**Background**

Floating-roof tanks for crude oil and petrol are closed at the rim by two seals, one above the other. People now check them by hand, standing in vapour on the roof. A start-up that sells seal inspections needs its first machines at customers' tanks soon. It wants a tethered crawler that drives round the inside of the steel tank wall, just above the upper (weather) seal, and lowers a probe behind it while the tank stays in service.

**Goals**

- Measure the gap between the wall and the lower seal, from 2 to 40 mm.
- Show the space between the seals on video, and find water or wet crude lying on the lower seal.
- Reach 350 mm below its wheels, and draw the probe up by at least 200 mm.
- Travel at 6 m/min or more, climb, and turn on the spot.
- Twelve machines a year. This is a premium tool, but there is little money for tooling.

**Constraints**

- Tanks of 20 m diameter and more, with welds up to 4 mm high. Seal edges, bolts and earthing strips lean into its path.
- At most 15 kg, and 310 mm wide over the wheels.
- One person sets it on the wall and takes it off by hand.
- Loads: 100 N of sideways seal drag on the probe, a knock of 100 N at the front end, 400 N when carried, and 1,200 N when hauled up dead.
- The space between the seals is Zone 0, and all above it Zone 1, with petrol and crude vapour (IIA T3) at up to 40 °C. IEC 60079 applies.
- The station at the rim gives 48 V DC at up to 170 W, a data pair, and nitrogen at 5 kPa.
- It must not fall when the power fails.

**Design reasoning**

**What the wall asks**

At the 15 kg limit the crawler weighs 147 N. With 100 N of seal drag at right angles to that, the tyres must hold 178 N. Turning on the spot scrubs the tyres sideways, and that sizes the drives. A dead machine is hauled up on locked wheels, and that sizes the lifting points.

**Decisions**

1. **Permanent magnets hold it, and rubber tyres drive it.** Electromagnets would let go when the power fails. Magnetic steel wheels would run steel on steel in vapour. I use six neodymium blocks, 40 x 40 x 6 mm, on two steel plates under the axle lines, 6.3 mm off the wall. I estimate 920 N of pull, so the tyres need a friction of 178 / 920 = 0.19 on average. At full depth the drag acts 374 mm below the middle, and its 37 N m of yaw brings the worst wheel to about 100 N of its 230 N, a friction of 0.43. Brass covers keep the magnets from striking the wall, and clear it by 5.8 mm.

2. **Three jack screws take it off.** Nobody can pull 920 N off by hand. Each M8 brass screw travels 30 mm. The first 9 mm take up the free travel and the tyres' give, and the rest lifts the wheels 21 mm clear of the wall, where I expect some 30 N of pull. Turned back the same way, they set it on gently. On the brass points those 30 N hold only 6 N of its 147 N, at a friction of 0.2, so it would drop. A hand winch at the rim must hold it by the lifting eye while it goes on and off. In between, the line must reel itself in and out as the crawler turns and climbs, catch a fall with no more than 1,200 N, and follow it round the tank.

3. **Four motors lie beside their axles.** Each wheel has its own drive, so the crawler steers by the speed difference of its sides. A motor with gearhead, brake and encoder is 103 mm long. Two end to end take 206 mm, and a wheel with its bearing housing adds 83 mm a side: 372 mm, over the 310 mm limit. So each motor sits 45 mm from its axle, one low and one high on each axle line, and drives it by a 34:56 spur pair. The width over the wheels is 278 mm.

4. **The drives are sized for turning.**
   - Ratio: 120 x 56/34 = 198. At 4,000 rpm the wheel turns at 20 rpm, and 112 mm tyres give 7.1 m/min.
   - Torque: the gearhead's 6 N m, and 7.5 at peak, become 9.9 and 12.4 at the wheel. I use 8 and 12. Climbing takes 147 N x 56 mm / 4 = 2.1 N m a wheel. I estimate a turn on the spot at 9.4 N m times the friction, so the peak covers a friction of 12 / 9.4 = 1.3, or (12 - 2.1) / 9.4 = 1.05 while it also climbs.
   - Mesh force: 7.5 N m / 17 mm / cos 20° = 470 N. The steel pinion runs on its own bearing, so the gearhead's shaft carries torque only.
   - Axle: 230 N on a tyre, 42.5 mm outside the outer bearing, gives 9.8 N m. Scrubbing sideways at a friction of 1 adds 230 N x 56 mm = 12.9 N m. Together they make 134 MPa in 12 mm of 303 stainless steel, which yields at about 210. The hub's keyway, the drive torque and fatigue come on top, and must be worked out before release.
   - Brake: 0.06 N m x 198 = 11.9 N m a wheel, closed by a spring.
   - Power: at peak the wheel drives would ask 2 x 3.8 A x 24 V = 182 W, more than the station gives. So the controller caps them at 125 W together, and slows the wheels as torque rises. At 20 rpm, 12 N m a wheel make 100 W of those 182 W. With the other 82 W lost, the cap leaves 43 W, enough for full torque at 8 rpm; hard turns then take longer. The cap must be set before a machine runs at a customer's station.

5. **A flat blade slides straight down behind the seal.** A swinging arm of that reach would sweep some 400 mm sideways through the seal's lip. The blade is 3 mm aluminium, 160 mm wide, with a 128 mm tongue. It travels 250 mm in acetal guides, driven by rack and pinion. At full depth the outermost guide faces still bear 125 mm apart. The drag of 100 N, 290 mm below them, then gives side forces of 332 and 232 N, and at a friction of 0.2 costs 113 N. The worm gearmotor gives 1.6 N m / 10 mm = 160 N, and its worm holds the blade without power. On the way down the push is held to 80 N, to spare the feeler, so the crawler stands still while it lowers the probe.

6. **Nylon meets the steel between the seals.** An antistatic nylon shoe sheathes the tongue and rides over welds like a ski. The head is ramped on all sides, so the seal's lip slides over it. The feeler's steel finger can also rub the wall, but at only 0.12 m/s; the test house must still accept that in Zone 0.

7. **A light finger feels the gap.** A thick wedge would open the gap that it measures. A spring-wire rod with a 33 mm crank ends in a finger pressed flat to 1.2 x 5.9 mm. A torsion spring lays it on the seal with about 1 N, and a servo only draws it back. A magnet on the rod turns beside an angle sensor. A second rod is an electrode for water and wet crude. A camera looks out through a sunk window.

8. **The box is purged, and what lies outside gets limited power.** In a flameproof box, a blast of about 7 bar on the 308 x 158 mm opening would put 34 kN on four M4 lid screws. Nitrogen is at hand, so it sweeps a sealed box and leaves through a flow monitor. A pressure switch drops wheels, slide and outside circuits if the overpressure fails. The probe's circuit is designed as Ex ia; lamp, seal camera and tower switch as Ex ib. Each starts at a barrier of its own.

9. **A plough nose parts what leans on the wall.** It runs ahead of the lower front wheel, with a roller and a guide wheel on its slope. In a 20 m tank its back clears the wall by about 7 mm. Whether it gets past seal edges, bolts and earthing strips is to be tested on a real seal.

**Making twelve a year**

- Milled 6061: body, lid, motor mounts, lifting eye. One block gives the body its seal faces and gear positions without welding distortion.
- Turned: axles, hubs, rims, cartridges, jack screws. The gears and slide pinion are hobbed, and the rack is milled.
- Printed in nylon powder: nose, shoe, sensor head, tower, guards, camera parts. They need no tooling, and their shapes would be slow to mill.
- Laser-cut: gaskets, shims, covers, tray.
- Moulded: only the tyres, 48 a year, in nitrile rubber bonded to the rims.
- Bought: gearmotors, motor drives, converter, computer, cameras, lamp, gas monitor, bearings, seals, connectors.

**Leads and hoses**

- Tether, purge hose and power leads come in over the lid and are held by a grip on a 5 kN anchor.
- One keyed plug joins lid and harness, with slack to hold the lid 100 mm above the box. The seal camera's lead plugs into the barrier board.
- The probe's lead rolls in a loop under the floor as the blade slides.

**Assembly and service**

1. Fit the front units and the converter, and lay the axle gears in the box.
2. Lower the two low motors in, bolt their cartridges through the gears, then fit drives and guards. The high motors follow.
3. Fit slide motor, tower, tray and boards.
4. Dress the lid, plug it in and close it. Fit the eye, then test for leaks.
5. Build the blade on the bench, and hang it in its guides.
6. Fit skid, wheels, nose and jacks. The magnets come last, and then the tether is plugged in.

Four pry slots free the lid from its O-ring. The rod guides can be changed with the shoe in place.

**Check against the brief**

| Target | Verdict |
|---|---|
| Gap 2 to 40 mm | Met by geometry, 1.2 to 45 mm; accuracy to be tested |
| Video, and water or wet crude | To be tested; the electrode is blind to petrol and diesel, which are left to the camera |
| 350 mm below the wheels, 200 mm of travel | Met: 418 and 250 mm |
| 6 m/min, climb, turn | Speed met by calculation, 7.1 m/min; turning to be tested |
| 20 m tanks, 4 mm welds | Met by geometry: fixed parts clear the wall by 5.3 mm or more; the shoe's ride is to be tested |
| 15 kg | 12 kg estimated, perhaps 13.5 with all fittings; to be weighed |
| 310 mm | Met: 278 mm |
| On and off by one person | Missed as yet: it must hang as in decision 2, and that line is still to be worked out, and then tested |
| Seal drag 100 N | The slide bears it by calculation, at a friction of 0.2, and is lowered at a standstill; the tyres' grip of 0.43 on an oily wall is to be tested; if they slip, the magnets must pull harder |
| Knock 100 N, carrying 400 N | To be tested |
| Hauling 1,200 N | Met by calculation, to be proof-loaded both ways. An eye 12 mm outside the line of two posts would bend them with 7.2 N m each, up to some 675 MPa in an M6 thread, where 304 stainless yields at about 210. So the eye is milled in one piece with its foot, and pulls midway between four M4 screws, with 300 N on each. If the machine dies climbing, the pull comes from the side, 73 mm above the foot. Its 88 N m put some 840 N on each of the two far screws, or 96 MPa, and some 50 MPa in the eye's legs, where 6061-T6 yields at about 240 |
| Zones 0 and 1 | Designed for, not certified; needs a test house. At 40 °C outside, I estimate 65 °C in the box on a lap, and the drives are cut back from 70 °C; to be measured |
| 48 V, 170 W | Not shown yet, even with the cap of decision 4: drives 125 W, slide 16 W and computer 8 W make about 150 W. That leaves 20 W for cameras, lamp and the converter's losses, to be measured; if they take more, the cap comes down |
| Holds without power | Magnets, brakes and worm need none; the pull is calculated only, and must be measured on a machine |
| Twelve a year, little tooling | One tyre mould; not costed |

The brakes have no manual release. With the eye on top a release would not help, as the pull on it runs along the axles and drags the tyres sideways: 1,200 N moves a dead machine only up to a tyre friction of about 1.1. This stays open: the friction on a dry, clean wall must be measured before release, and if it is higher, the machine needs tyres that grip less or a way to free the magnets from the rim.

**What could still drop it**

The model that follows doesn't have the winch line. Its reel, a brake that slips below 1,200 N and its way round the rim are still to be worked out. They hold up release, as a fall could hit someone on the roof.

design.py (build123d, millimetres) builds the pieces and their assembly, and ends with product, the parts list, where each made piece names the folder of its shop programs. Its other words: bodies: what moves as one, the first standing still; joins: how the copies of a body hold; joints: a tree, each at 0 in the pose drawn; stops: copies that meet at the end of a range; couples: gears, screws, belts and cables; followers: pushed along until they touch; springs: their two ends; cables: drawn only; order: each copy with the way it comes from, and how far; show: about six seconds of the product at work; stands: false if it is held, hung or bolted down; mounted: what a wall, door or bench holds; yearly: how many are made in a year; spec: the ratings, loads, sizes and flows of such a product; drives: what moves each axis; tools: tool points with their payload. Part 1 of 5:

FILE: design.py
import math
from functools import cache

from build123d import *


# The robot's own frame: X toward the tail, Y up the wall, Z out of the wall.
WALL_Z = -3  # under the magnets' pull the tyres give 0.7; belly and nose then clear a weld of 5, and the probe's shoe rides over it
HEIGHT = 487  # the body's middle above the floor
WALL = Pos(0, 0, HEIGHT) * Rot(90, 0, 0)
UP, DOWN, OUT, IN, AFT, FORE = (0, 1, 0), (0, -1, 0), (0, 0, 1), (0, 0, -1), (1, 0, 0), (-1, 0, 0)
SIDES = (1, -1)
ON = (Align.CENTER, Align.CENTER, Align.MIN)
UNDER = (Align.CENTER, Align.CENTER, Align.MAX)

# Threads
PITCH = {2: 0.4, 2.5: 0.45, 3: 0.5, 4: 0.7, 5: 0.8, 6: 1, 8: 1.25}
CLEAR = {3: 3.4, 4: 4.5, 5: 5.5, 6: 6.6}
SINK = {3: 6.8, 4: 9}  # countersinks for ISO 10642
G14, G14_PITCH = 13.16, 1.337  # ISO 228 G1/4
G18, G18_PITCH = 9.73, 0.907  # ISO 228 G1/8
GLAND_PITCH = 1.5
GASKET_T, GASKET_SET = 1, 0.8  # as cut, and as squeezed
INSERT_D, INSERT_L = 4, 4  # heat-set insert M3
PILOT = 2.3  # for a tapping screw 2.9

# Body
BODY_L, BODY_W, BODY_R = 320, 168, 5
BELLY, RIM = 16, 120  # its underside and its rim
SIDE_Y, FRONT_X = BODY_W / 2, -BODY_L / 2
ROOM_L, ROOM_W, ROOM_R = 308, 158, 18
END_WALL = (BODY_L - ROOM_L) / 2
FLOOR, RIB, PAD = 21, 27, 94  # the floor inside, the top of its ribs, the top of the wall pads
PAD_Y, BAY_X, BAY_L = 74, 58, 50  # the pads' inner face, and the bays between them
FRONT_PAD_X, FRONT_BAY_Y, FRONT_BAY_L = -148, -34, 44  # the pad behind the nose, and the bay for camera and lamp
POCKET_R, BAY_R = 13, 11
RIB_Y, RIB_W = 35, 14
CROSS_RIB_W = 44
BLIND, BLIND_BELOW, BLIND_RIM, BLIND_LID, BLIND_SKIN = 7.2, 8.2, 11, 9.2, 4.8  # depths of the blind threads; each hole that goes through has its seal
SINK_X = (48, 110)  # outside these the floor's rear middle stays solid, and takes the heat of converter and drive
POCKET_END = 147  # behind this the floor stays solid for the rear jacks' screws
EARTH_SCREWS, LUG_BARREL = [(26, y * RIB_Y) for y in SIDES], 4.3  # the tether's earth and the barriers'

# Lid
LID_TOP, LID_EDGE_R = 126, 2
SPIGOT_Z, SPIGOT_WALL, SPIGOT_PLAY = 113, 6, 0.1
LID_SKIN, LID_POCKET_R, LID_RIB_W = 8, 7, 16
CORD, CORD_Z, CORD_GROOVE_W, CORD_GROOVE = 3, 116.5, 4, 2.4  # fitted with silicone grease
LEAD_IN, LEAD_IN_ANGLE = 1, 30  # at the body's mouth
PRY_L, PRY_W, PRY_DEPTH = 18, 6, 2  # slots under the lid's rear and lower edges
PRY_SLOTS = [*[(BODY_L / 2, y * 45, 90) for y in SIDES], *[(x * 125, -SIDE_Y, 0) for x in SIDES]]  # middle and direction
CORNER_X, CORNER_Y = BODY_L / 2 - 7, SIDE_Y - 7
LID_SCREWS = [(CORNER_X, CORNER_Y), (CORNER_X, -CORNER_Y), (-CORNER_X, -CORNER_Y)]
BELLY_SCREW, BELLY_BORE, BELLY_SEAT = (-CORNER_X, CORNER_Y), 9, 86  # the corner under the gas monitor is screwed from the belly
HANDLE_PITCH, HANDLE_L, HANDLE_W, HANDLE_H = 98, 112, 16, 34
HANDLE_SCREWS = [(0, y * HANDLE_PITCH / 2) for y in SIDES]
COUPLER_AT = (80, -22)
SOCKET_AT, SOCKET_HOLE, SOCKET_PITCH, SOCKET_FLANGE = (79, -52), 15, 18.3, (24.5, 24.5)  # MIL-DTL-26482 square flange, shell size 10
LID_SOCKET_AT, LID_SOCKET, LID_SOCKET_PITCH, LID_SOCKET_EAR = (108, SOCKET_AT[1]), (14, 19, 11), 27, 2  # under the lid, where the tether socket's cores end
LID_PLUG_IN, LID_PLUG_L = 8, 10
VENT_AT, VENT_HOLE, VENT_PITCH, VENT_FLANGE = (131, 48), 12, 23, (29.5, 29.5)
ANCHOR_AT, ANCHOR_PCD, ANCHOR_PAD = (130, 0), 34, 50
LID_GLAND_AT, LID_GLAND_D = (-130, -54), 16
MONITOR_AT, MONITOR_TILT, MONITOR_PORT = (-122, 45), -18, 25
PORT_HOLE, PORT_STEM_L = MONITOR_PORT + 0.3, 21
PORT_SPACER_D, PORT_SPACER_T = 54, 6
PORT_RING, PORT_SEAT_D, PORT_SEAT = 30, 34.2, 1.5  # an O-ring 30 x 2 in each of the spacer's faces, outside the thread
LOCK_RING_D, LOCK_RING_T, TOMMY_D, TOMMY_DEPTH, TOMMIES = 38, 6, 3, 3.5, 6  # inside the lid, with holes for a pin spanner
BRACKET_SCREWS = [(-43, -63), (-68, -63), (-106, -63)]

# Wheels
AXLE_X, TYRE_D, TYRE_W = 115, 112, 34
AXLE_Z = WALL_Z + TYRE_D / 2
GROOVES, GROOVE_W, GROOVE_DEPTH = 11, 3, 1.5
WHEEL_TURN = -47  # where the keyways point
# Along an axle, outward from the body's side:
FLANGE_T, FLANGE_W, FLANGE_R, FLANGE_PITCH = 8, 52, 6, 38
FLANGE_CBORE, FLANGE_SEAT = 8, 4
BARREL_D, BARREL_L = 36, 28
BARREL_PLAY, RING_ROOT, RING_W, RING_Z = 0.04, 33, 2.65, -5  # O-ring 33 x 2
AXLE_D, AXLE_PLAY, AXLE_TIGHT, COLLAR_D = 12, 0.02, 0.01, 16
BEARING_D, BEARING_W = 28, 8  # 6001
BEARINGS = (-8.5, -24.5)  # their inner faces
SPACER_D, SPACER_BORE, SPACER_L = 27.9, 24, BEARINGS[0] - BEARINGS[1] - BEARING_W
SEAL_D, SEAL_W, SEAL_LIP_D = 22, 7, 16
BORE_CLIP_D, BORE_CLIP_W = 29.4, 1.3  # DIN 472
CLIP_GROOVES, CLIP_W, AXLE_END = {10: 9.6, 12: 11.5}, 1.1, 2.5  # DIN 471, by the shaft's size
STUB_D, STUB_Z = 10, 33  # the axle steps down inside the hub, which bears on that shoulder
KEY_W, KEY_SEAT, KEY_TOP = 4, 3.5, 7.8  # DIN 6885
GEAR_KEY, HUB_KEY = (-31.5, 12), (23, 18)  # middle and length
HUB_Z, HUB_D, HUB_FLANGE_Z, HUB_FLANGE_D, HUB_SET_Z, HUB_PCD = 10, 20, 27, 44, 15, 33
HUB_PILOT = HUB_D - 0.04
TYRE_Z, WEB_Z, WEB_T = 21, 33, 4
RIM_D, RECESS_D = 79, 73
HUB_END = WEB_Z + WEB_T

# Wheel drives, all
MODULE, BACKLASH = 1, 0.08
GEAR_TEETH, GEAR_W, GEAR_Z, GEAR_HUB_D, GEAR_LAND_D = 56, 10, -39, 19, 17
PINION_TEETH, PINION_W, PINION_Z, PINION_HUB_D = 34, 11, 14, 16  # Z counts from the gearhead's face
CUP_D, CUP_BORE, CUP_W, CUP_TIGHT, CUP_RELIEF_D = 24, 15, 5, 0.01, 22  # a 6802 under the middle of the teeth takes the mesh force, 470 N at peak, off the gearhead's shaft
CUP_Z = PINION_Z + (PINION_W - CUP_W) / 2
CUP_FLOOR = CUP_Z + CUP_W + 1
CARRIER_D, CARRIER_T, CARRIER_IN, CARRIER_NECK_D, CARRIER_BORE, CARRIER_PLAY = 35, 3, 4, 17, 9, 0.02
CENTRES = MODULE * (GEAR_TEETH + PINION_TEETH) / 2
LOW, HIGH = -8, 41  # where a motor lies, seen from its axle
MOTOR_Y, MOTOR_SHAFT_D, MOTOR_SHAFT_L, MOTOR_KEY_Z, MOTOR_KEY_L = 31, 8, 38, 30, 14
MOTOR_KEY_W, MOTOR_KEY_SEAT, MOTOR_KEY_TOP = 3, 2.2, 5.4  # DIN 6885, one size up for the reversing peak torque
MOTOR_PILOT, MOTOR_PCD, GEARHEAD_D, MOTOR_D = 20, 26, 32, 30
GEARHEAD_L, MOTOR_L, BRAKE_L, ENCODER_L = 42, 36, 15, 10
MOUNT_T, MOUNT_R, MOUNT_FOOT, MOUNT_CORNER = 8, 19.5, 8, 3
MOUNT_SCREWS, MOUNT_DOWELS, MOUNT_ENDS = (8, 71), (23, 64.5), (3.5, 76)  # from the axle toward the middle
MOUNT_LEG, DOWEL_D, DOWEL_IN, PIN_FIT = 64.5, 3, 5, 0.03  # holes for pins are reamed that much under or over
DOWEL_SLOT_L = 4.5  # a mount's second dowel stands in a slot
GUARD_Y, GUARD_Z, GUARD_T, GUARD_GAP = (40, 59), 31, 1.8, 1.5  # a gear guard's outer faces and lower edge, its wall, and its room round the teeth
GUARD_FOOT, GUARD_FOOT_T = 9, 3  # its foot lies under a screw of the motor drive

# Magnets, with poles that alternate: about 920 N at 6.3 from the wall. Their covers clear it by 5.8
PACK_X, MAGNET_L, MAGNET_W, MAGNET_T, MAGNET_PITCH = 118, 40, 40, 6, 46
BACKING_W, BACKING_T, SEAT_DEPTH, SHIM_T, SHIM_W = 52, 6, 1, 1, 10
BACKING_SCREWS = [(x * 8, y * 78) for x in SIDES for y in SIDES]
COVER_T, COVER_R, COVER_W, COVER_TOP, COVER_ANGLE = 0.5, 0.8, 40, 136, 45  # its crown is measured between the knees
FLAP_X, FLAP_L, FLAP_RUN = 21, 132, 6.5  # the cover's ramps, fore and aft: their knee, width and length
BACKING_Z = BELLY - SHIM_T - BACKING_T
COVER_RISE = MAGNET_T - SEAT_DEPTH

# Three jack screws, the front one first, lift both packs 21 off the wall, so that the robot comes off by hand, and is set on the same way
JACK_D, JACK_L, JACK_TRAVEL = 8, 40, 30
JACK_HEAD_D, JACK_HEAD_L, JACK_RELIEF_D, JACK_RELIEF_W, JACK_EDGE, JACK_POINT = 9, 8, 6.4, 2.5, 0.4, 1
JACK_KEY, JACK_SOCKET, JACK_PILOT_D, JACK_PILOT_L = 5.1, 4, 5.2, 5.5  # for a key ISO 2936, 5 across flats
JACK_ARM_W, JACK_ARM_T, JACK_BOSS_D, JACK_LEG_W, JACK_LEG_PLAY = 14, 6, 16, 12, 1
JACK_AT = (FRONT_X - JACK_LEG_W / 2, -26)  # inside the nose mount, so that the three stand round the middle of the magnets' pull
JACK_BORE, JACK_BORE_TOP, JACK_KEY_HOLE = 9.6, 66, 6.5  # in the nose mount
JACK_ARM_SCREWS = [(-CORNER_X, y) for y in (-76, -50)]
REAR_JACKS, REAR_ARM_HOLES, REAR_ARM_EDGE = [(168, y * 70) for y in SIDES], [(-15, y * 8) for y in SIDES], 6

# Slide
STROKE_UP, STROKE_DOWN = 180, 70
STOWED = 140  # the robot turns and climbs with the slide raised this far: across a shell of 20 m, stopper, rack, blade and feeler then clear a weld of 5, and the shoe stands free and lifts the electrode over it
BLADE_Z, BLADE_T, BLADE_W, TONGUE_W = 5.5, 3, 160, 134
BLADE_FACE = BLADE_Z + BLADE_T
BLADE_STEP, STEP_DROP, BLADE_EDGE = -265, 8.5, 1
BLADE_TOP, BLADE_TIP, BLADE_TIP_R = 78, -400, 10
SHEATH_TOP, SHEATH_RIM, SHEATH_T, SHEATH_PLAY = -274, 3, 1.5, 0.3  # the shoe sheathes the blade's tongue, and its rim is the tongue's edge
SHEATH_OPEN, SHEATH_HOLE = 104, 7.5  # the opening for head and rod guides, and the holes over the guides' screws
CORE_W = TONGUE_W - 2 * SHEATH_RIM
TAIL_X, TAIL_TOP = (-3, 33), 124  # behind the tower, the blade's slotted tail keeps 130 of it guided at full depth
RACK_X, RACK_W, RACK_T = -2, 8, 6  # its pitch line, and its section
RACK_FOOT, RACK_TOP = -145, 278
RACK_RELIEF_Y, RACK_RELIEF = 215, 2.5  # its free end is thinned on the wall's side, for the shell's curve
RACK_BACK = RACK_X - MODULE + RACK_W
RACK_SCREWS = [(2, y) for y in range(RACK_FOOT + 10, TAIL_TOP, 50)]
SLIDE_TEETH, SLIDE_PINION_Z, SLIDE_PINION_W = 20, 9, 6.5
SLIDE_AT = (RACK_X - MODULE * SLIDE_TEETH / 2, 45)
SLIDE_SHAFT_D, SLIDE_PLAY, SLIDE_KEY_L = 8, 0.05, 6
SMALL_KEY_W, SMALL_KEY_SEAT, SMALL_KEY_TOP = 2, 2.8, 5  # DIN 6885
SLIDE_Z, SLIDE_SEAL_Z, SLIDE_BUSH_D = RIB + GASKET_SET, RIB - SEAL_W, 10  # the bush takes the pinion's side force
BUSH_L, BUSH_TIGHT, BUSH_BORE = SLIDE_SEAL_Z - BELLY, 0.05, 8.1
SLIDE_BOX, SLIDE_BOX_Y, SLIDE_BOSS_D = (40, 58), -11, 13
SLIDE_SCREWS = [(x, y) for x in (-15, 15) for y in (-35, 13)]  # from the shaft
FIN_AT, FIN_W, FIN_L, FIN_PLAY = (15, RIB_Y), 12, 24, 0.1  # the tail guide's fin, on which the slot runs and stops
TAIL_GUIDE_Y, BACK_SCREW = (20, SIDE_Y), (FIN_AT[0], 78)
GUIDE_X, GUIDE_W, GUIDE_Z, GUIDE_PLAY = 74, 17, 3, 0.15
LUG_X, LUG_L, LUG_R = 65, 8, 6  # the guide's lug, which pinches the probe's lead against the body
LEAD_D, LEAD_PINCH, LOOP_X = 4, 3.6, 70
CLAMP_AT, CLAMP_L, CLAMP_SCREWS = (35, -145), 10, [(-7, 0), (7, 0)]  # the lead's other hold, on the blade
GUIDE_HOLE_X, GUIDE_HOLES = 85, (-78, -RIB_Y, RIB_Y, 78)
TOWER_TOP, TOWER_X, TOWER_Z, TOWER_ARM_Y = 193, (-7, 12), 38, 169
TOWER_ARM_END = 58  # 15 short of the eye, so that a shackle closes round the eye's crown
TOWER_FOOT_W, TOWER_FOOT_T, TOWER_FOOT_Z = 46, 8, (17, 48)
TOWER_SCREWS = [(x * 17, 36) for x in SIDES]
HOME_AT, HOME_D, HOME_L, HOME_LEAD, HOME_WAY = (1, 33), 6, 16, 3, 4  # the reed switch in the tower, which marks the set depth, its two-core lead and that lead's way
BUNG_D, BUNG_L, BUNG_TIGHT = 10, 8, 0.6  # its plug passes the bung's hole in the upper wall
TOP_SWITCH_AT, TOP_SWITCH_IN = (14, -RIB_Y), 7.5  # the reed switch in the floor, which marks the blade as fully raised: the slide's datum
HOME_MAGNET_AT = (TOP_SWITCH_AT[0], TOP_SWITCH_AT[1] - STROKE_UP)
STOPPER_Y, STOPPER_H = TOWER_TOP + STROKE_DOWN + 1, 14
STOPPER_Z, STOPPER_JAW, STOPPER_SLIT, STOPPER_HINGE = BLADE_FACE + RACK_RELIEF, 4, 1.2, 28
STOPPER_X, STOPPER_SCREW = (RACK_BACK - RACK_W - STOPPER_JAW, RACK_BACK + STOPPER_JAW), (STOPPER_Y + STOPPER_H / 2, 19)

# Probe
ROD_X, ROD_Z, ROD_D = 30, 10.2, 3
FEELER_X = -ROD_X  # the front rod is the feeler, so that its crank trails
ROD_COLLAR_Y, ROD_COLLAR_D, ROD_COLLAR_L, ROD_COLLAR_PLAY = -254, 8, 3, 0.15
SERVO_Y, SERVO_W, SERVO_L, SERVO_T, SERVO_X = -228, 30, 26, 8, -36  # its output face, its case and that case's middle
SERVO_TAB, SERVO_TAB_T, SPLINE_D, SPLINE_L = 5, 1.5, 4, 4
MOUNT_TOP, MOUNT_BOTTOM, MOUNT_HALF, MOUNT_ROOF = -200, -250, 60, 15.4  # it passes under the belly
SERVO_MOUNT_SCREWS = [(55, -207), (55, -242), (16, -207), (-12, -242), (-55, -242)]
TAG_AT, TAG_EYE = (-8, -226), 10.5  # the blade's earth, under the servo mount and far from the electrode
COUPLING_Y, COUPLING_D, COUPLING_L, COUPLING_SET, COUPLING_PLAY = SERVO_Y - 1, 8, 5.5, 2.2, 0.05
DOG_L, DOG_GAP, DOG_FLANGE, DOG_SLEEVE_D, DOG_SLEEVE_L = 2.5, 0.2, 2.5, 4.2, 9
DOG_Z = COUPLING_L + DOG_GAP + DOG_L  # down the rod from the coupling's top
WIRE, COIL_R, COILS, COIL_PITCH, WIRE_BEND = 0.7, 2.7, 8.5, 0.8, 1.4  # the feeler's spring
SPRING_FREE, SPRING_LEG, SPRING_PIN, SPRING_HOLE = 120, 12, 2.2, 0.8  # wound up by that angle when parked, it lays the finger on the seal with about 1 N
COIL_Z = DOG_Z + DOG_FLANGE + WIRE_BEND
COIL_END = COIL_Z + COILS * COIL_PITCH
SPRING_PIN_AT = (-WIRE_BEND, -COIL_R)
ROD_TOP, CRANK_Y, CRANK_L, CRANK_ANGLE, ROD_BEND = COUPLING_Y - SPLINE_L - 0.3, -420, 33, 60, 6
FINGER_Y, FINGER_TIP = CRANK_Y - CRANK_L / math.tan(math.radians(CRANK_ANGLE)), -HEIGHT
FINGER_L, FINGER_T, FINGER_W, FINGER_RUN, FINGER_TURN = 40, 1.2, 5.9, 3.6, 15  # the finger is pressed flat, and turned to lie flat on the wall
FEELER_SWING = (-20, 80)  # from the wall to a gap of 45; parked at 0, the finger passes over the welds
PROBE_ROD_TOP, ROD_LEAD_Y = -233, -221
SHRINK_D, SHRINK_LEAD_D, SHRINK_ON, SHRINK_OFF = 4.2, 2.7, 12, 6  # the sleeve over the electrode's joint, and its length on the rod and on the lead
ROD_GUIDE_Y, ROD_GUIDE_L, ROD_GUIDE_W, ROD_GUIDE_T = -304, 88, 20, 6.5
ROD_GUIDE_SCREWS = [(-5.5, 34), (5.5, -34)]
DUCT_X, DUCT_W, DUCT_T, DUCT_WAY = 7, 22, 6.5, 5
DUCT_Y, DUCT_L = -300, 99
DUCT_SCREWS = [(-6.5, 42), (-6.5, -42)]
HEAD_TOP, HEAD_TIP, HEAD_HALF, HEAD_ROOF, HEAD_CEILING = -350, BLADE_TIP, 23, 25, 22
HEAD_SCREWS = [(side * x, y) for x, y in ((19, -364), (37, -387)) for side in SIDES]
SHOE_Z, SHOE_TOP, SHOE_HALF, SHOE_RAMP, SHOE_SUNK, SOLE_END = 0, -350, 55, 10, 2.5, -372
TOE_Y, TOE_Z, TOE_R = -417, (5, 6.5), 8  # the sole curves up to the toe's edge, which passes over a weld of 5
RAMP_ANGLE, FLANK_ANGLE, SCOOP_HALF = 25, 30, (13, 21)  # of the head, down the wall and along the travel; the camera looks along a flared scoop
DIP_Y, ELECTRODE_Y, ELECTRODE_Z, ELECTRODE_L = -402, TOE_Y - ROD_D / 2 - 0.2, TOE_Z[0] + ROD_D / 2, 22  # the probe rod's bare end lies along the toe's edge, ahead of it
HEAD_BOARD_Y, HEAD_BOARD_W, HEAD_BOARD_H, BOARD_T = -374, 49, 12, 1.6
PARTS_X, PARTS_W, PARTS_H = (5, 23.5), 10, 2.6  # the room of the parts on that board
LENS_HOLE, LENS_L = 7, 5
PANE_L, PANE_W, PANE_T, PANE_FRAME = 30, 12, 2, 2
RING_Y, RING_D, RING_L, ANGLE_SENSOR_AT = -376, 8, 6, (-21.8, -3.3)  # the feeler's magnet turns beside a two-axis sensor on that board, in its plane
PROBE_SOCKET_AT, PROBE_SOCKET_D, PLUG_BEND, PLUG_ARM = (46, 39), 12, 17, 16  # in the lower wall

# Eye and skid
POST_X, POST_Z, SKID_POST_L = 21, 83, 35
EYE_W, EYE_T, EYE_HOLE, EYE_CHAMFER = 58, 10, 40, 2
EYE_Y, EYE_Z = 157, 78  # the middle of its hole
EYE_FOOT_T, EYE_FOOT_W, EYE_WINDOW, EYE_WINDOW_R = 8, 32, (32, 38), 5  # the tether passes through the window between its legs
EYE_SCREWS = [(x * 22, EYE_Z + z * 11) for x in SIDES for z in SIDES]  # on both sides of the pull
SKID_W, SKID_T, SKID_Z = 66, 10, (20, 91)

# Front face: places as (Y, Z)
LAMP_AT, LAMP_PLATE, LAMP_PLATE_T, LAMP_STEM, LAMP_STEM_L = (46, 35), (43, 33), 8, 12, 15
CAMERA_AT, CAMERA_BARREL, CAMERA_PCD = (0, 47), 16, 36
VALVE_AT = (43, 98)
NOSE_MOUNT_SCREWS = [(y, z) for y in (-41, -69) for z in (38, 86)]
PRESSURE_AT = (43, 98)  # in the rear wall

# Nose
NOSE_ROOT, NOSE_TIP, NOSE_KNEE, NOSE_HEEL = -172, -404, -330, -296
NOSE_TOP, NOSE_TIP_Y, NOSE_BOTTOM = -30, -87, -137
NOSE_Z, NOSE_SLOPE, NOSE_HOLE_AT = 112, 22, (-194, 60)
NOSE_BACK, NOSE_LEAD_IN = 12, (12, 2.5)  # in a tank of 20 m the tip still clears the wall by 6.8
NOSE_WALL, NOSE_R = 3, 4.5
TENON_L, TENON_Y, TENON_Z, TENON_PLAY = 8.7, (-78, -32), (20, 106), 0.3
NOSE_SCREWS = (-36, -64)
NOSE_MOUNT_Y, NOSE_MOUNT_Z = (-84, -20), (12, 114)
SLOPE = Plane((NOSE_ROOT, 0, NOSE_Z), x_dir=(math.cos(math.radians(NOSE_SLOPE)), 0, math.sin(math.radians(NOSE_SLOPE))), z_dir=(-math.sin(math.radians(NOSE_SLOPE)), 0, math.cos(math.radians(NOSE_SLOPE))))
ROLLER_AT, ROLLER_D, ROLLER_L, ROLLER_PIN_D, ROLLER_PIN_IN = (-59, -117, -4.5), 12, 82, 3, 8
GUIDE_WHEEL_AT, GUIDE_WHEEL_D, GUIDE_WHEEL_T, GUIDE_WHEEL_R, GUIDE_WHEEL_BORE = (-17, -93), 19, 9.7, 4, 5.2
STRAP_AT, STRAP_PITCH = (-207, 19), 36

# Seal camera
ARM_TILT, ARM_W, ARM_L, ARM_T, BAR_T = 26, 44, 40, 3.5, 4
ARM = Plane((-90, -70, LID_TOP + BAR_T), x_dir=AFT, z_dir=(0, math.cos(math.radians(ARM_TILT)), math.sin(math.radians(ARM_TILT))))
CASE_W, CASE_H, CASE_BACK, CASE_FRONT, CASE_COVER_T = 54, 34, -10, -40, 2.5
CASE_SCREWS, CASE_LEAD, CASE_EAR = [(-15, -33), (15, -33)], (-15, -21), (31, -17)
CASE_ROOF, CASE_LEAD_D, TONGUE_STEM, TONGUE_FOOT = 7, 5, 8, (12, 2)  # the lead slides in along a T-slot, which the cover's tongue then fills

# Electronics, all
STANDOFF_L, STANDOFFS = 40, [(x * 35.5, y * RIB_Y) for x in SIDES for y in SIDES]
TRAY_Z, TRAY_T, TRAY_W, TRAY_L = RIB + STANDOFF_L, 2, 90, 144
CLINCH_L, CLINCH_HOLE = 8, 4.2
BOARD_Z = TRAY_Z + CLINCH_L
BOARD_AT, BOARD_W, BOARD_L, BOARD_R, BOARD_HOLE = (0, -30), 88, 82, 2, 3.2
BOARD_HOLES = [(x * 39.5, y * 36.5) for x in SIDES for y in SIDES]
COMPUTER_AT = (0, 43)
COMPUTER_HOLES = [(x, y * 24) for x in (-38, 20) for y in SIDES]
CONVERTER_AT, CONVERTER_PITCH, CONVERTER_H = (27, 0), 48, 14
CONVERTER_SOCKETS = (-14, 5, 20)  # 48 V in, 24 V out, 5 V out
DRIVE_X, DRIVE_TAB = 125, 3
BARRIER_POST_L, BARRIER_W, BARRIER_L = 16, 84, 56  # the barrier board stands over the computer, on its holes
BARRIER_Z = BOARD_Z + BOARD_T + BARRIER_POST_L
PLUGS = {"supply": (26, 21), "rear drive": (36, -2), "front drive": (-36, -2), "stop": (38, -24), "pressure": (38, 22), "link": (23, 36.5), "slide": (-4, -35),
         "computer": (-18, 35), "top": (-24, -35), "earth": (-38, -22)}  # on the main board
BARRIER_PLUGS = {"link": (38, -8), "video": (38, 12), "probe": (-38.5, -6), "seal camera": (-38.5, 12.5), "lamp": (-31, 23.5), "home": (-30, -24)}
COMPUTER_PORTS = {"power": (42, -18), "network": (42, 0), "video": (42, 18), "bus": (-42, -13), "front camera": (-42, 4)}  # their leads leave sideways


def along(angle):
    """The direction in the XZ plane at that angle from X."""
    return Vector(math.cos(math.radians(angle)), 0, math.sin(math.radians(angle)))


def facing(at, way, x=None):
    return Plane(at, x_dir=x, z_dir=way).location


def square(pitch, at=(0, 0)):
    return [(at[0] + x * pitch / 2, at[1] + y * pitch / 2) for x in SIDES for y in SIDES]


def ring_of(pcd, count, start=0, at=(0, 0)):
    return [(at[0] + pcd / 2 * math.cos(math.radians(start + 360 * k / count)), at[1] + pcd / 2 * math.sin(math.radians(start + 360 * k / count))) for k in range(count)]


def moved(points, by):
    return [(x + by[0], y + by[1]) for x, y in points]


def flank_run(rise):
    """The width that a flank takes to climb so high."""
    return rise / math.tan(math.radians(FLANK_ANGLE))


def motor_place(lift):
    """A wheel motor's axis, from its axle toward the middle, and above the floor's ribs."""
    return CENTRES * along(lift).X, AXLE_Z - RIB + CENTRES * along(lift).Z


ROOM = ((FRONT_PAD_X + ROOM_L / 2) / 2, 0, ROOM_L / 2 - FRONT_PAD_X, 2 * PAD_Y, POCKET_R)  # middle, size and corner
BAYS = [*[(x * BAY_X, 0, BAY_L, ROOM_W, BAY_R) for x in SIDES], ((FRONT_BAY_L - ROOM_L) / 2, (FRONT_BAY_Y + PAD_Y) / 2, FRONT_BAY_L, PAD_Y - FRONT_BAY_Y, POCKET_R)]
FLOOR_ROWS = ((-PAD_Y, -RIB_Y - RIB_W / 2), (RIB_W / 2 - RIB_Y, RIB_Y - RIB_W / 2), (RIB_Y + RIB_W / 2, PAD_Y))
FRONT_SPAN, REAR_SPAN = (FRONT_PAD_X, SLIDE_AT[0] - CROSS_RIB_W / 2), (SLIDE_AT[0] + CROSS_RIB_W / 2, POCKET_END)
FLOOR_POCKETS = [((x0 + x1) / 2, (y0 + y1) / 2, x1 - x0, y1 - y0)  # middle and size
                 for spans in ((FRONT_SPAN,) * 3, (REAR_SPAN, SINK_X, REAR_SPAN)) for (x0, x1), (y0, y1) in zip(spans, FLOOR_ROWS)]
LID_TAPS = square(SOCKET_PITCH, SOCKET_AT) + square(VENT_PITCH, VENT_AT) + BRACKET_SCREWS
RACK_GAPS = [y for k in range(-99, 99) if RACK_FOOT + 3 < (y := SLIDE_AT[1] + k * math.pi * MODULE) < STOPPER_Y - 3]
ANCHOR_SCREWS = ring_of(ANCHOR_PCD, 3, 0, ANCHOR_AT)
CAMERA_SCREWS = ring_of(CAMERA_PCD, 3, 90, CAMERA_AT)
FLANGE_SCREWS = [p for x in SIDES for p in square(FLANGE_PITCH, (x * AXLE_X, AXLE_Z))]
MOUNT_HOLES = [(x * (AXLE_X - u), y * RIB_Y) for x in SIDES for y in SIDES for u in MOUNT_SCREWS]
DOWEL_HOLES = [(x * (AXLE_X - u), y * RIB_Y) for x in SIDES for y in SIDES for u in MOUNT_DOWELS]
DRIVE_HOLES = [(x * DRIVE_X, y * RIB_Y) for x in SIDES for y in SIDES]
GUIDE_SCREWS = [(x * GUIDE_HOLE_X, y) for x in SIDES for y in GUIDE_HOLES]
MAGNET_SCREWS = [p for x in SIDES for p in moved(BACKING_SCREWS, (x * PACK_X, 0))]
REAR_ARM_SCREWS = [p for jack in REAR_JACKS for p in moved(REAR_ARM_HOLES, jack)]
LID_SOCKET_SCREWS = [(LID_SOCKET_AT[0], LID_SOCKET_AT[1] + y * LID_SOCKET_PITCH / 2) for y in SIDES]
POSTS = [(x * POST_X, POST_Z) for x in SIDES]
BLADE_SCREWS = [*RACK_SCREWS, *SERVO_MOUNT_SCREWS, *moved(ROD_GUIDE_SCREWS, (ROD_X, ROD_GUIDE_Y)), *moved(ROD_GUIDE_SCREWS, (-ROD_X, ROD_GUIDE_Y)), *moved(DUCT_SCREWS, (DUCT_X, DUCT_Y)), *moved(CLAMP_SCREWS, CLAMP_AT)]
TOMMY_HOLES = [facing((x, y, LOCK_RING_T / 2), (x, y, 0)) for x, y in ring_of(LOCK_RING_D, TOMMIES)]
COUPLING_SETS = (UP, FORE)
BOARD_SCREWS, BARRIER_POSTS = moved(BOARD_HOLES, BOARD_AT), moved(COMPUTER_HOLES, COMPUTER_AT)
CLINCHES = BOARD_SCREWS + BARRIER_POSTS
CONVERTER_SCREWS = [(CONVERTER_AT[0], CONVERTER_AT[1] + y * CONVERTER_PITCH / 2) for y in SIDES]


# ---------------------------------------------------------------- features that many pieces share
def turned(*points):
    """Revolves a profile of (radius, z) points about Z."""
    with BuildPart() as solid:
        with BuildSketch(Plane.XZ):
            Polygon(*points, align=None)
        revolve(axis=Axis.Z)
    return solid.part


def block(x, y, z):
    """A box between two X, two Y and two Z."""
    return Solid.make_box(*(max(span) - min(span) for span in (x, y, z)), Plane((min(x), min(y), min(z))))


def drill_depth(size, thread):
    """The depth of a blind hole's tap drill at its full diameter."""
    return thread + 1.6 * PITCH[size]


def drill_point(d):
    return d / 2 / math.tan(math.radians(70))


@cache
def plain(d, depth):
    return turned((0, 0), (d / 2, 0), (d / 2, -depth), (0, -depth))


@cache
def tapped(size, thread):
    core, depth = size - PITCH[size], drill_depth(size, thread)
    return turned((0, 0), (size / 2, 0), (size / 2, -thread), (core / 2, -thread), (core / 2, -depth), (0, -depth - drill_point(core)))


@cache
def drilled(d, depth):
    """A blind hole with the point of a drill of 118 degrees."""
    return turned((0, 0), (d / 2, 0), (d / 2, -depth), (0, -depth - 0.3 * d))


@cache
def reamed(d, depth):
    """A blind reamed hole, with its drill 0.1 smaller and 1 deeper."""
    core = round(d - 0.1, 1)
    return turned((0, 0), (d / 2, 0), (d / 2, -depth), (core / 2, -depth), (core / 2, -depth - 1), (0, -depth - 1 - drill_point(core)))


@cache
def countersunk(size, depth):
    r, top = CLEAR[size] / 2, SINK[size] / 2
    return turned((0, 0), (top, 0), (r, r - top), (r, -depth), (0, -depth))


@cache
def insert_seat(depth=6):
    return turned((0, 0), (INSERT_D / 2, 0), (INSERT_D / 2, -INSERT_L), (1.7, -INSERT_L), (1.7, -depth), (0, -depth))


def holes(cutter, places):
    with Locations(*places):
        add(cutter, mode=Mode.SUBTRACT)


def on_top(points, z):
    return [facing((x, y, z), OUT) for x, y in points]


def from_below(points, z):
    return [facing((x, y, z), IN) for x, y in points]


def on_side(points, side, y=SIDE_Y):
    return [facing((x, side * y, z), (0, side, 0), AFT) for x, z in points]


def on_front(points, x=FRONT_X):
    return [facing((x, y, z), FORE, UP) for y, z in points]


def gear_outline(teeth):
    """Involute teeth of 20 degrees; the first one points along X."""
    pitch, pressure = MODULE * teeth / 2, math.radians(20)
    base, root, tip = pitch * math.cos(pressure), pitch - 1.25 * MODULE, pitch + MODULE

    def flank(r, side, k):
        roll = math.acos(min(base / r, 1))
        half = (math.pi * MODULE / 2 - BACKLASH) / (2 * pitch) + math.tan(pressure) - pressure - math.tan(roll) + roll
        angle = 2 * math.pi * k / teeth + side * half
        return r * math.cos(angle), r * math.sin(angle)

    start = max(base, root)
    with BuildSketch() as outline:
        with BuildLine():
            for k in range(teeth):
                for side in SIDES:
                    ThreePointArc(flank(start, side, k), flank(pitch, side, k), flank(tip, side, k))
                    if start > root:
                        Line(flank(root, side, k), flank(start, side, k))
                Line(flank(tip, -1, k), flank(tip, 1, k))
                Line(flank(root, 1, k), flank(root, -1, k + 1))
        make_face()
    return outline.sketch


def keyed_bore(d, width, top, z0, z1):
    """Cuts a bore with lead-ins and a keyway toward X."""
    r = d / 2
    add(turned((0, z0), (r + 0.4, z0), (r, z0 + 0.4), (r, z1 - 0.4), (r + 0.4, z1), (0, z1)), mode=Mode.SUBTRACT)
    add(block((0, top), (-width / 2, width / 2), (z0, z1)), mode=Mode.SUBTRACT)


# ---------------------------------------------------------------- housing
def make_body():
    with BuildPart() as body:
        with BuildSketch(Plane.XY.offset(BELLY)):
            RectangleRounded(BODY_L, BODY_W, BODY_R)
        extrude(amount=RIM - BELLY)
        chamfer(body.edges().group_by(Axis.Z)[0], 1)
        with BuildSketch(Plane.XY.offset(PAD)):  # the room, whose smooth mouth takes the lid's O-ring
            RectangleRounded(ROOM_L, ROOM_W, ROOM_R)
        extrude(amount=RIM - PAD, mode=Mode.SUBTRACT)
        rim = body.faces().sort_by(Axis.Z)[-1]
        chamfer(rim.inner_wires()[0].edges(), LEAD_IN, angle=90 - LEAD_IN_ANGLE, reference=rim)
        with BuildSketch(Plane.XY.offset(RIB)):  # pads stay for the cartridges, the posts and the nose
            for x, y, *size in (ROOM, *BAYS):
                with Locations((x, y)):
                    RectangleRounded(*size)
        extrude(amount=PAD - RIB, mode=Mode.SUBTRACT)
        with BuildSketch(Plane.XY.offset(FLOOR)):  # six pockets between the floor's ribs
            for x, y, length, width in FLOOR_POCKETS:
                with Locations((x, y)):
                    RectangleRounded(length, width, POCKET_R)
        extrude(amount=RIB - FLOOR, mode=Mode.SUBTRACT)
        holes(tapped(4, BLIND_RIM), on_top(LID_SCREWS, RIM))
        holes(plain(CLEAR[4], RIM - BELLY_SEAT), on_top([BELLY_SCREW], RIM))
        holes(plain(BELLY_BORE, BELLY_SEAT - BELLY), from_below([BELLY_SCREW], BELLY))
        holes(tapped(4, BLIND), on_top(MOUNT_HOLES + DRIVE_HOLES + EARTH_SCREWS, RIB))
        holes(tapped(3, BLIND), on_top(STANDOFFS + CONVERTER_SCREWS, RIB))
        holes(plain(HOME_D + 0.1, TOP_SWITCH_IN), on_top([TOP_SWITCH_AT], RIB))
        holes(reamed(DOWEL_D - PIN_FIT, DOWEL_IN), on_top(DOWEL_HOLES, RIB))
        seat, bush = SEAL_D / 2, SLIDE_BUSH_D / 2
        with Locations(SLIDE_AT):  # seats of the slide shaft's seal and bush
            add(turned((0, RIB), (seat, RIB), (seat, SLIDE_SEAL_Z), (bush, SLIDE_SEAL_Z), (bush, BELLY + 0.3), (bush + 0.3, BELLY), (0, BELLY)), mode=Mode.SUBTRACT)
        holes(countersunk(4, RIB - BELLY), from_below(moved(SLIDE_SCREWS, SLIDE_AT), BELLY))
        holes(tapped(4, BLIND_BELOW), from_below([*GUIDE_SCREWS, FIN_AT, BACK_SCREW, *JACK_ARM_SCREWS, *REAR_ARM_SCREWS], BELLY))
        holes(tapped(4, BLIND_RIM), from_below(MAGNET_SCREWS, BELLY))
        pad, bore = SIDE_Y - PAD_Y, BARREL_D / 2
        for side in SIDES:
            holes(turned((0, 0), (bore + 1, 0), (bore, -1), (bore, -pad), (0, -pad)), on_side([(x * AXLE_X, AXLE_Z) for x in SIDES], side))
            holes(tapped(4, BLIND), on_side(FLANGE_SCREWS, side))
        holes(tapped(4, BLIND), on_side(TOWER_SCREWS + EYE_SCREWS, 1) + on_side(POSTS, -1))
        holes(plain(BUNG_D, pad), on_side([HOME_AT], 1))
        holes(plain(PROBE_SOCKET_D, pad), on_side([PROBE_SOCKET_AT], -1))  # M12 x 1.5
        holes(plain(LAMP_STEM, END_WALL), on_front([LAMP_AT]))  # M12 x 1.5
        holes(plain(CAMERA_BARREL + 0.25, END_WALL), on_front([CAMERA_AT]))
        holes(plain(CLEAR[3], END_WALL), on_front(CAMERA_SCREWS))
        holes(plain(G14, END_WALL), on_front([VALVE_AT]))
        holes(tapped(4, BLIND_BELOW), on_front(NOSE_MOUNT_SCREWS))
        holes(plain(G18, END_WALL), [facing((-FRONT_X, *PRESSURE_AT), AFT)])
    return body.part


def make_lid():
    inset = SPIGOT_PLAY + SPIGOT_WALL
    with BuildPart() as lid:
        with BuildSketch(Plane.XY.offset(RIM)):
            RectangleRounded(BODY_L, BODY_W, BODY_R)
        extrude(amount=LID_TOP - RIM)
        fillet(lid.edges().group_by(Axis.Z)[-1], LID_EDGE_R)
        with BuildSketch(Plane.XY.offset(SPIGOT_Z)):
            RectangleRounded(ROOM_L - 2 * SPIGOT_PLAY, ROOM_W - 2 * SPIGOT_PLAY, ROOM_R - SPIGOT_PLAY)
        extrude(amount=RIM - SPIGOT_Z)
        chamfer(lid.edges().group_by(Axis.Z)[0], 0.5)
        with BuildSketch(Plane.XY.offset(CORD_Z - CORD_GROOVE_W / 2)):  # O-ring groove
            root = SPIGOT_PLAY + CORD_GROOVE
            Rectangle(BODY_L, BODY_W)
            RectangleRounded(ROOM_L - 2 * root, ROOM_W - 2 * root, ROOM_R - root, mode=Mode.SUBTRACT)
        extrude(amount=CORD_GROOVE_W, mode=Mode.SUBTRACT)
        with BuildSketch(Plane.XY.offset(SPIGOT_Z)) as hollow:  # a rib stays under the handle, and a pad under the anchor
            RectangleRounded(ROOM_L - 2 * inset, ROOM_W - 2 * inset, ROOM_R - inset)
            Rectangle(LID_RIB_W, BODY_W, mode=Mode.SUBTRACT)
            with Locations(ANCHOR_AT):
                Rectangle(ANCHOR_PAD, ANCHOR_PAD, mode=Mode.SUBTRACT)
            fillet([v for v in hollow.vertices() if abs(v.X) < LID_RIB_W or abs(v.Y) < ANCHOR_PAD], LID_POCKET_R)
        extrude(amount=LID_TOP - LID_SKIN - SPIGOT_Z, mode=Mode.SUBTRACT)
        with BuildSketch(Plane.XY.offset(RIM)):  # a screwdriver in these eases the lid out of its O-ring's seat
            for x, y, turn in PRY_SLOTS:
                with Locations((x, y)):
                    SlotOverall(PRY_L, PRY_W, rotation=turn)
        extrude(amount=PRY_DEPTH, mode=Mode.SUBTRACT)
        holes(countersunk(4, LID_TOP - RIM), on_top(LID_SCREWS, LID_TOP))
        holes(plain(4, LID_TOP - RIM), on_top([BELLY_SCREW], LID_TOP))
        holes(tapped(5, BLIND_LID), on_top(HANDLE_SCREWS + ANCHOR_SCREWS, LID_TOP))
        holes(tapped(3, BLIND_SKIN), on_top(LID_TAPS, LID_TOP) + from_below(LID_SOCKET_SCREWS, LID_TOP - LID_SKIN))
        for at, d in ((COUPLER_AT, G14), (SOCKET_AT, SOCKET_HOLE), (VENT_AT, VENT_HOLE), (LID_GLAND_AT, LID_GLAND_D), (MONITOR_AT, PORT_HOLE)):
            holes(plain(d, LID_SKIN), on_top([at], LID_TOP))
    return lid.part


def make_handle():
    half, foot, bar = HANDLE_L / 2, 14, 12
    with BuildPart() as handle:
        with BuildSketch(Plane.YZ):
            Polygon((-half, 0), (half, 0), (half, HANDLE_H - 14), (half - 13, HANDLE_H), (13 - half, HANDLE_H), (-half, HANDLE_H - 14), align=None)
            with BuildSketch(Plane.YZ, mode=Mode.PRIVATE) as grip:
                Rectangle(HANDLE_L - 2 * foot, 2 * (HANDLE_H - bar))
                fillet(grip.vertices(), 8)
            add(grip.sketch_local, mode=Mode.SUBTRACT)
        extrude(amount=HANDLE_W / 2, both=True)
        with BuildSketch():  # the feet are rounded
            RectangleRounded(HANDLE_W, HANDLE_L, 5)
        extrude(amount=HANDLE_H, mode=Mode.INTERSECT)
        holes(plain(9.5, HANDLE_H - 8), on_top(HANDLE_SCREWS, HANDLE_H))
        holes(plain(CLEAR[5], 8), on_top(HANDLE_SCREWS, 8))
    return handle.part

def make_eye():
    """One piece with its foot, which stands on the body's side. Its origin is the middle of the hole, on the back face."""
    bottom, back = SIDE_Y - EYE_Y, EYE_Z - EYE_T / 2
    foot = bottom + EYE_FOOT_T
    with BuildPart() as eye:
        with BuildSketch():
            Circle(EYE_W / 2)
            Rectangle(EYE_W, -bottom, align=(Align.CENTER, Align.MAX))
            Circle(EYE_HOLE / 2, mode=Mode.SUBTRACT)
        extrude(amount=EYE_T)
        chamfer(eye.faces().sort_by(Axis.Z)[-1].inner_wires()[0].edges(), EYE_CHAMFER)
        chamfer(eye.faces().sort_by(Axis.Z)[-1].outer_wire().edges(), 1)
        with BuildSketch():  # the tether's window
            with Locations((0, foot + EYE_WINDOW[1] / 2)):
                RectangleRounded(*EYE_WINDOW, EYE_WINDOW_R)
        extrude(amount=EYE_T, mode=Mode.SUBTRACT)
        add(block((-EYE_W / 2, EYE_W / 2), (bottom, foot), ((EYE_T - EYE_FOOT_W) / 2, (EYE_T + EYE_FOOT_W) / 2)))
        holes(plain(CLEAR[4], EYE_FOOT_T), on_side([(x, z - back) for x, z in EYE_SCREWS], 1, foot))
    return eye.part


def make_skid():
    """It keeps the seal's shunts off the blade. Its origin is between its posts, on the upper face."""
    z0, z1 = (z - POST_Z for z in SKID_Z)
    with BuildPart() as skid:
        with BuildSketch():
            with Locations((0, (z0 + z1) / 2)):
                RectangleRounded(SKID_W, z1 - z0, 3)
            with Locations(*[(x, 0) for x, _ in POSTS]):
                Circle(CLEAR[4] / 2, mode=Mode.SUBTRACT)
            with Locations((0, -34)), GridLocations(21, 0, 3, 1):  # drain holes
                Circle(5, mode=Mode.SUBTRACT)
        extrude(amount=SKID_T)
    return skid.part


def make_lamp_plate():
    with BuildPart() as plate:
        with BuildSketch():
            RectangleRounded(*LAMP_PLATE, 2)
            Circle(LAMP_STEM / 2 + 0.2, mode=Mode.SUBTRACT)
        extrude(amount=LAMP_PLATE_T)
    return plate.part


def make_monitor_spacer():
    """It seals against the lid and against the gas monitor's back, so the stem's thread lies wholly inside."""
    with BuildPart() as spacer:
        with BuildSketch():
            Circle(PORT_SPACER_D / 2)
            Circle(PORT_HOLE / 2, mode=Mode.SUBTRACT)
        extrude(amount=PORT_SPACER_T)
        chamfer(spacer.faces().sort_by(Axis.Z)[-1].outer_wire().edges(), 0.5)
        holes(plain(PORT_SEAT_D, PORT_SEAT), from_below([(0, 0)], 0) + on_top([(0, 0)], PORT_SPACER_T))
    return spacer.part


def make_lock_ring():
    """From inside, it draws the gas monitor's M25 x 1.5 stem down onto the spacer, at any angle."""
    with BuildPart() as ring:
        with BuildSketch():
            Circle(LOCK_RING_D / 2)
            Circle(MONITOR_PORT / 2, mode=Mode.SUBTRACT)
        extrude(amount=LOCK_RING_T)
        chamfer(ring.faces().sort_by(Axis.Z)[-1].outer_wire().edges(), 0.5)
        holes(drilled(TOMMY_D, TOMMY_DEPTH), TOMMY_HOLES)
    return ring.part


def gasket(outline, bore, screws=(), screw_d=3.2):
    """It seals round the bore and round each screw"""
    with BuildPart() as sheet:
        with BuildSketch():
            add(outline)
            Circle(bore / 2, mode=Mode.SUBTRACT)
            for place in screws:
                with Locations(place):
                    Circle(screw_d / 2, mode=Mode.SUBTRACT)
        extrude(amount=GASKET_T)
    return sheet.part


def flange_outline(size, r, y=0):
    with BuildSketch() as outline:
        with Locations((0, y)):
            RectangleRounded(*size, r)
    return outline.sketch


def camera_outline():
    with BuildSketch() as outline:
        RegularPolygon(CAMERA_PCD / 2 + 7, 3, rotation=-90)
        fillet(outline.vertices(), 3.5)
    return outline.sketch


def make_slide_gasket():
    return gasket(flange_outline(SLIDE_BOX, 3, SLIDE_BOX_Y), SLIDE_BOSS_D + 1, SLIDE_SCREWS, 4.2)


def make_camera_gasket():
    return gasket(camera_outline(), CAMERA_BARREL + 0.2, ring_of(CAMERA_PCD, 3, -90))


def make_lamp_gasket():
    return gasket(flange_outline(LAMP_PLATE, 2), LAMP_STEM + 0.2)


def make_socket_gasket():
    return gasket(flange_outline(SOCKET_FLANGE, 3), SOCKET_HOLE, square(SOCKET_PITCH))


def make_vent_gasket():
    return gasket(flange_outline(VENT_FLANGE, 2), VENT_HOLE, square(VENT_PITCH))


# ---------------------------------------------------------------- wheel modules: Z runs outward from the body's side
@cache
def make_cartridge():
    barrel, seat, seal, lip = (BARREL_D - BARREL_PLAY) / 2, BEARING_D / 2, SEAL_D / 2, SEAL_LIP_D / 2
    shoulder = BEARINGS[0] + BEARING_W
    with BuildPart() as cartridge:
        with BuildSketch():
            RectangleRounded(FLANGE_W, FLANGE_W, FLANGE_R)
        extrude(amount=FLANGE_T)
        add(turned((0, 0), (barrel, 0), (barrel, 1 - BARREL_L), (barrel - 1, -BARREL_L), (0, -BARREL_L)))
        add(turned((0, FLANGE_T), (lip, FLANGE_T), (lip, SEAL_W), (seal, SEAL_W), (seal, shoulder + 0.4), (seal + 0.4, shoulder), (seat, shoulder), (seat, 0.5 - BARREL_L), (seat + 0.5, -BARREL_L), (0, -BARREL_L)), mode=Mode.SUBTRACT)
        add(turned((RING_ROOT / 2, RING_Z - RING_W / 2), (barrel + 1, RING_Z - RING_W / 2), (barrel + 1, RING_Z + RING_W / 2), (RING_ROOT / 2, RING_Z + RING_W / 2)), mode=Mode.SUBTRACT)
        holes(plain(BORE_CLIP_D, BORE_CLIP_W), [Pos(0, 0, BEARINGS[1])])
        holes(plain(CLEAR[4], FLANGE_T), on_top(square(FLANGE_PITCH), FLANGE_T))
        holes(plain(FLANGE_CBORE, FLANGE_T - FLANGE_SEAT), on_top(square(FLANGE_PITCH), FLANGE_T))
    return cartridge.part


@cache
def make_bearing_spacer():
    with BuildPart() as spacer:
        with BuildSketch():
            Circle(SPACER_D / 2)
            Circle(SPACER_BORE / 2, mode=Mode.SUBTRACT)
        extrude(amount=SPACER_L)
        chamfer(spacer.edges().filter_by(GeomType.CIRCLE).group_by(SortBy.RADIUS)[-1], 0.3)
    return spacer.part


@cache
def make_axle():
    free, seat, collar, stub = (AXLE_D - AXLE_PLAY) / 2, (AXLE_D + AXLE_TIGHT) / 2, COLLAR_D / 2, (STUB_D - AXLE_PLAY) / 2
    z0, z1 = GEAR_Z - AXLE_END, HUB_END + AXLE_END
    c0, c1 = BEARINGS[1] + BEARING_W, BEARINGS[0]
    with BuildPart() as axle:
        add(turned((0, z0), (free - 0.5, z0), (free, z0 + 0.5), (free, BEARINGS[1]), (seat, BEARINGS[1]), (seat, c0), (collar, c0), (collar, c1), (seat, c1), (seat, c1 + BEARING_W), (free, c1 + BEARING_W),
                   (free, STUB_Z - 0.3), (free - 0.3, STUB_Z), (stub, STUB_Z), (stub, z1 - 0.5), (stub - 0.5, z1), (0, z1)))
        for d, z in ((AXLE_D, GEAR_Z - CLIP_W), (STUB_D, HUB_END)):  # circlip grooves
            add(tube(COLLAR_D, CLIP_GROOVES[d], z, z + CLIP_W), mode=Mode.SUBTRACT)
        with BuildSketch(Plane.YZ.offset(KEY_SEAT)):
            for z, length in (GEAR_KEY, HUB_KEY):
                with Locations((0, z)):
                    SlotOverall(length, KEY_W, rotation=90)
        extrude(amount=AXLE_D, mode=Mode.SUBTRACT)
    return axle.part


@cache
def make_axle_gear():
    with BuildPart() as gear:
        extrude(Pos(0, 0, GEAR_Z) * gear_outline(GEAR_TEETH), amount=GEAR_W, dir=OUT)
        with Locations((0, 0, GEAR_Z)):
            Cylinder(GEAR_HUB_D / 2, BEARINGS[1] - GEAR_Z - 0.5, align=ON)
            Cylinder(GEAR_LAND_D / 2, BEARINGS[1] - GEAR_Z, align=ON)  # it bears on the inner ring only
        keyed_bore(AXLE_D, KEY_W, KEY_TOP, GEAR_Z, BEARINGS[1])
    return gear.part


@cache
def make_motor_pinion():
    """A cup, which runs on a bearing of its own and takes only torque from the gearhead's shaft."""
    seat, relief = (CUP_D - CUP_TIGHT) / 2, CUP_RELIEF_D / 2
    with BuildPart() as pinion:
        extrude(Pos(0, 0, PINION_Z) * gear_outline(PINION_TEETH), amount=PINION_W, dir=OUT)
        add(tube(PINION_HUB_D, 0, PINION_Z, MOTOR_SHAFT_L))
        add(turned((0, PINION_Z), (seat + 0.5, PINION_Z), (seat, PINION_Z + 0.5), (seat, CUP_Z + CUP_W), (relief, CUP_Z + CUP_W), (relief, CUP_FLOOR), (0, CUP_FLOOR)), mode=Mode.SUBTRACT)
        keyed_bore(MOTOR_SHAFT_D, MOTOR_KEY_W, MOTOR_KEY_TOP, CUP_FLOOR, MOTOR_SHAFT_L)
        holes(plain(3, PINION_HUB_D / 2), [facing((-PINION_HUB_D / 2, 0, MOTOR_KEY_Z), FORE)])
    return pinion.part


@cache
def make_pinion_carrier():
    """It centres in the same bore of the mount as the gearhead, and reaches into the pinion."""
    pilot, flange, neck, seat, bore = (d / 2 for d in (MOTOR_PILOT - CARRIER_PLAY, CARRIER_D, CARRIER_NECK_D, CUP_BORE - CARRIER_PLAY, CARRIER_BORE))
    z0, face, z1 = MOUNT_T - CARRIER_IN, MOUNT_T + CARRIER_T, CUP_Z + CUP_W
    with BuildPart() as carrier:
        add(turned((bore, z0), (pilot - 0.4, z0), (pilot, z0 + 0.4), (pilot, MOUNT_T), (flange, MOUNT_T), (flange, face), (neck, face), (neck, CUP_Z), (seat, CUP_Z), (seat, z1 - 0.4), (seat - 0.4, z1), (bore, z1)))
        holes(countersunk(3, CARRIER_T), on_top(ring_of(MOTOR_PCD, 4, 45), face))
    return carrier.part


@cache
def make_wheel_hub():
    boss, flange, pilot = HUB_D / 2, HUB_FLANGE_D / 2, HUB_PILOT / 2
    with BuildPart() as hub:
        add(turned((0, HUB_Z), (boss - 0.5, HUB_Z), (boss, HUB_Z + 0.5), (boss, HUB_FLANGE_Z), (flange, HUB_FLANGE_Z), (flange, WEB_Z), (pilot, WEB_Z), (pilot, HUB_END - 0.5), (pilot - 0.5, HUB_END), (0, HUB_END)))
        keyed_bore(STUB_D, KEY_W, KEY_TOP, HUB_Z, HUB_END)
        add(turned((0, HUB_Z), (AXLE_D / 2 + 0.4, HUB_Z), (AXLE_D / 2, HUB_Z + 0.4), (AXLE_D / 2, STUB_Z), (0, STUB_Z)), mode=Mode.SUBTRACT)  # its floor is the wheel's inward stop
        holes(plain(4, WEB_Z - HUB_FLANGE_Z), on_top(ring_of(HUB_PCD, 4, 45), WEB_Z))
        holes(plain(4, boss), [facing((-boss, 0, HUB_SET_Z), FORE)])
    return hub.part


@cache
def make_wheel_rim():
    drum, recess, bore, end = RIM_D / 2, RECESS_D / 2, HUB_D / 2, TYRE_Z + TYRE_W
    with BuildPart() as rim:
        add(turned((bore, HUB_END), (recess, HUB_END), (recess, end), (drum, end), (drum, TYRE_Z), (recess, TYRE_Z), (recess, WEB_Z), (bore + 0.5, WEB_Z), (bore, WEB_Z + 0.5)))
        holes(plain(CLEAR[4], WEB_T), on_top(ring_of(HUB_PCD, 4, 45), HUB_END))
    return rim.part


@cache
def make_tyre():
    with BuildPart() as tyre:
        with Locations((0, 0, TYRE_Z)):
            Cylinder(TYRE_D / 2, TYRE_W, align=ON)
        chamfer(tyre.edges().filter_by(GeomType.CIRCLE), 1)
        with BuildSketch(Plane.XY.offset(TYRE_Z)):
            Circle(RIM_D / 2)
            with PolarLocations(TYRE_D / 2, GROOVES, start_angle=180):
                RectangleRounded(2 * GROOVE_DEPTH, GROOVE_W, 0.6)
        extrude(amount=TYRE_W, mode=Mode.SUBTRACT)
    return tyre.part


def motor_mount(lift):
    """X runs from the axle toward the robot's middle, Y up from the floor's ribs; the motor bears on Z = 0 or on the face opposite."""
    (u, v), (low_u, low_v) = motor_place(lift), motor_place(LOW)
    with BuildPart() as mount:
        with BuildSketch() as outline:
            with Locations((u, v)):
                Circle(MOUNT_R)
            if lift == LOW:
                with Locations((u, 0)):
                    Rectangle(2 * MOUNT_R, v, align=(Align.CENTER, Align.MIN))
            else:  # an arch over the low motor's tail
                lean = along(30)
                Polygon((u - MOUNT_R, 0), (MOUNT_LEG, 0), (MOUNT_LEG, v + MOUNT_R * lean.Z - (MOUNT_LEG - u - MOUNT_R * lean.X) * lean.X / lean.Z), (u + MOUNT_R * lean.X, v + MOUNT_R * lean.Z), (u - MOUNT_R, v), align=None)
            with Locations((MOUNT_ENDS[0], 0)):
                Rectangle(MOUNT_ENDS[1] - MOUNT_ENDS[0], MOUNT_FOOT, align=(Align.MIN, Align.MIN))
            fillet([p for p in outline.vertices() if abs(p.Y - MOUNT_FOOT) < 0.01 and MOUNT_ENDS[0] < p.X < MOUNT_ENDS[1]], MOUNT_CORNER)
            if lift == HIGH:
                with Locations((low_u, 0)):
                    SlotCenterToCenter(2 * low_v, GEARHEAD_D, rotation=90, mode=Mode.SUBTRACT)
            with Locations((u, v)):
                Circle(MOTOR_PILOT / 2, mode=Mode.SUBTRACT)
        extrude(amount=MOUNT_T)
        holes(plain(CLEAR[3], MOUNT_T), on_top(ring_of(MOTOR_PCD, 4, 45, (u, v)), MOUNT_T))
        holes(plain(CLEAR[4], MOUNT_FOOT), on_side([(x, MOUNT_T / 2) for x in MOUNT_SCREWS], 1, MOUNT_FOOT))
        holes(reamed(DOWEL_D + PIN_FIT, DOWEL_IN + 0.5), on_side([(MOUNT_DOWELS[0], MOUNT_T / 2)], -1, 0))
        with BuildSketch(Plane.XZ):
            with Locations((MOUNT_DOWELS[1], MOUNT_T / 2)):
                SlotOverall(DOWEL_SLOT_L, DOWEL_D + PIN_FIT)
        extrude(amount=DOWEL_IN + 0.5, dir=UP, mode=Mode.SUBTRACT)
    return mount.part


@cache
def make_low_motor_mount():
    return motor_mount(LOW)


@cache
def make_high_motor_mount():
    return motor_mount(HIGH)


def upright_slot(at, width, reach):
    """A slot that runs from a point straight up, or down if its reach is negative."""
    with Locations((at[0], at[1] + reach / 2)):
        SlotCenterToCenter(abs(reach), width, rotation=90)
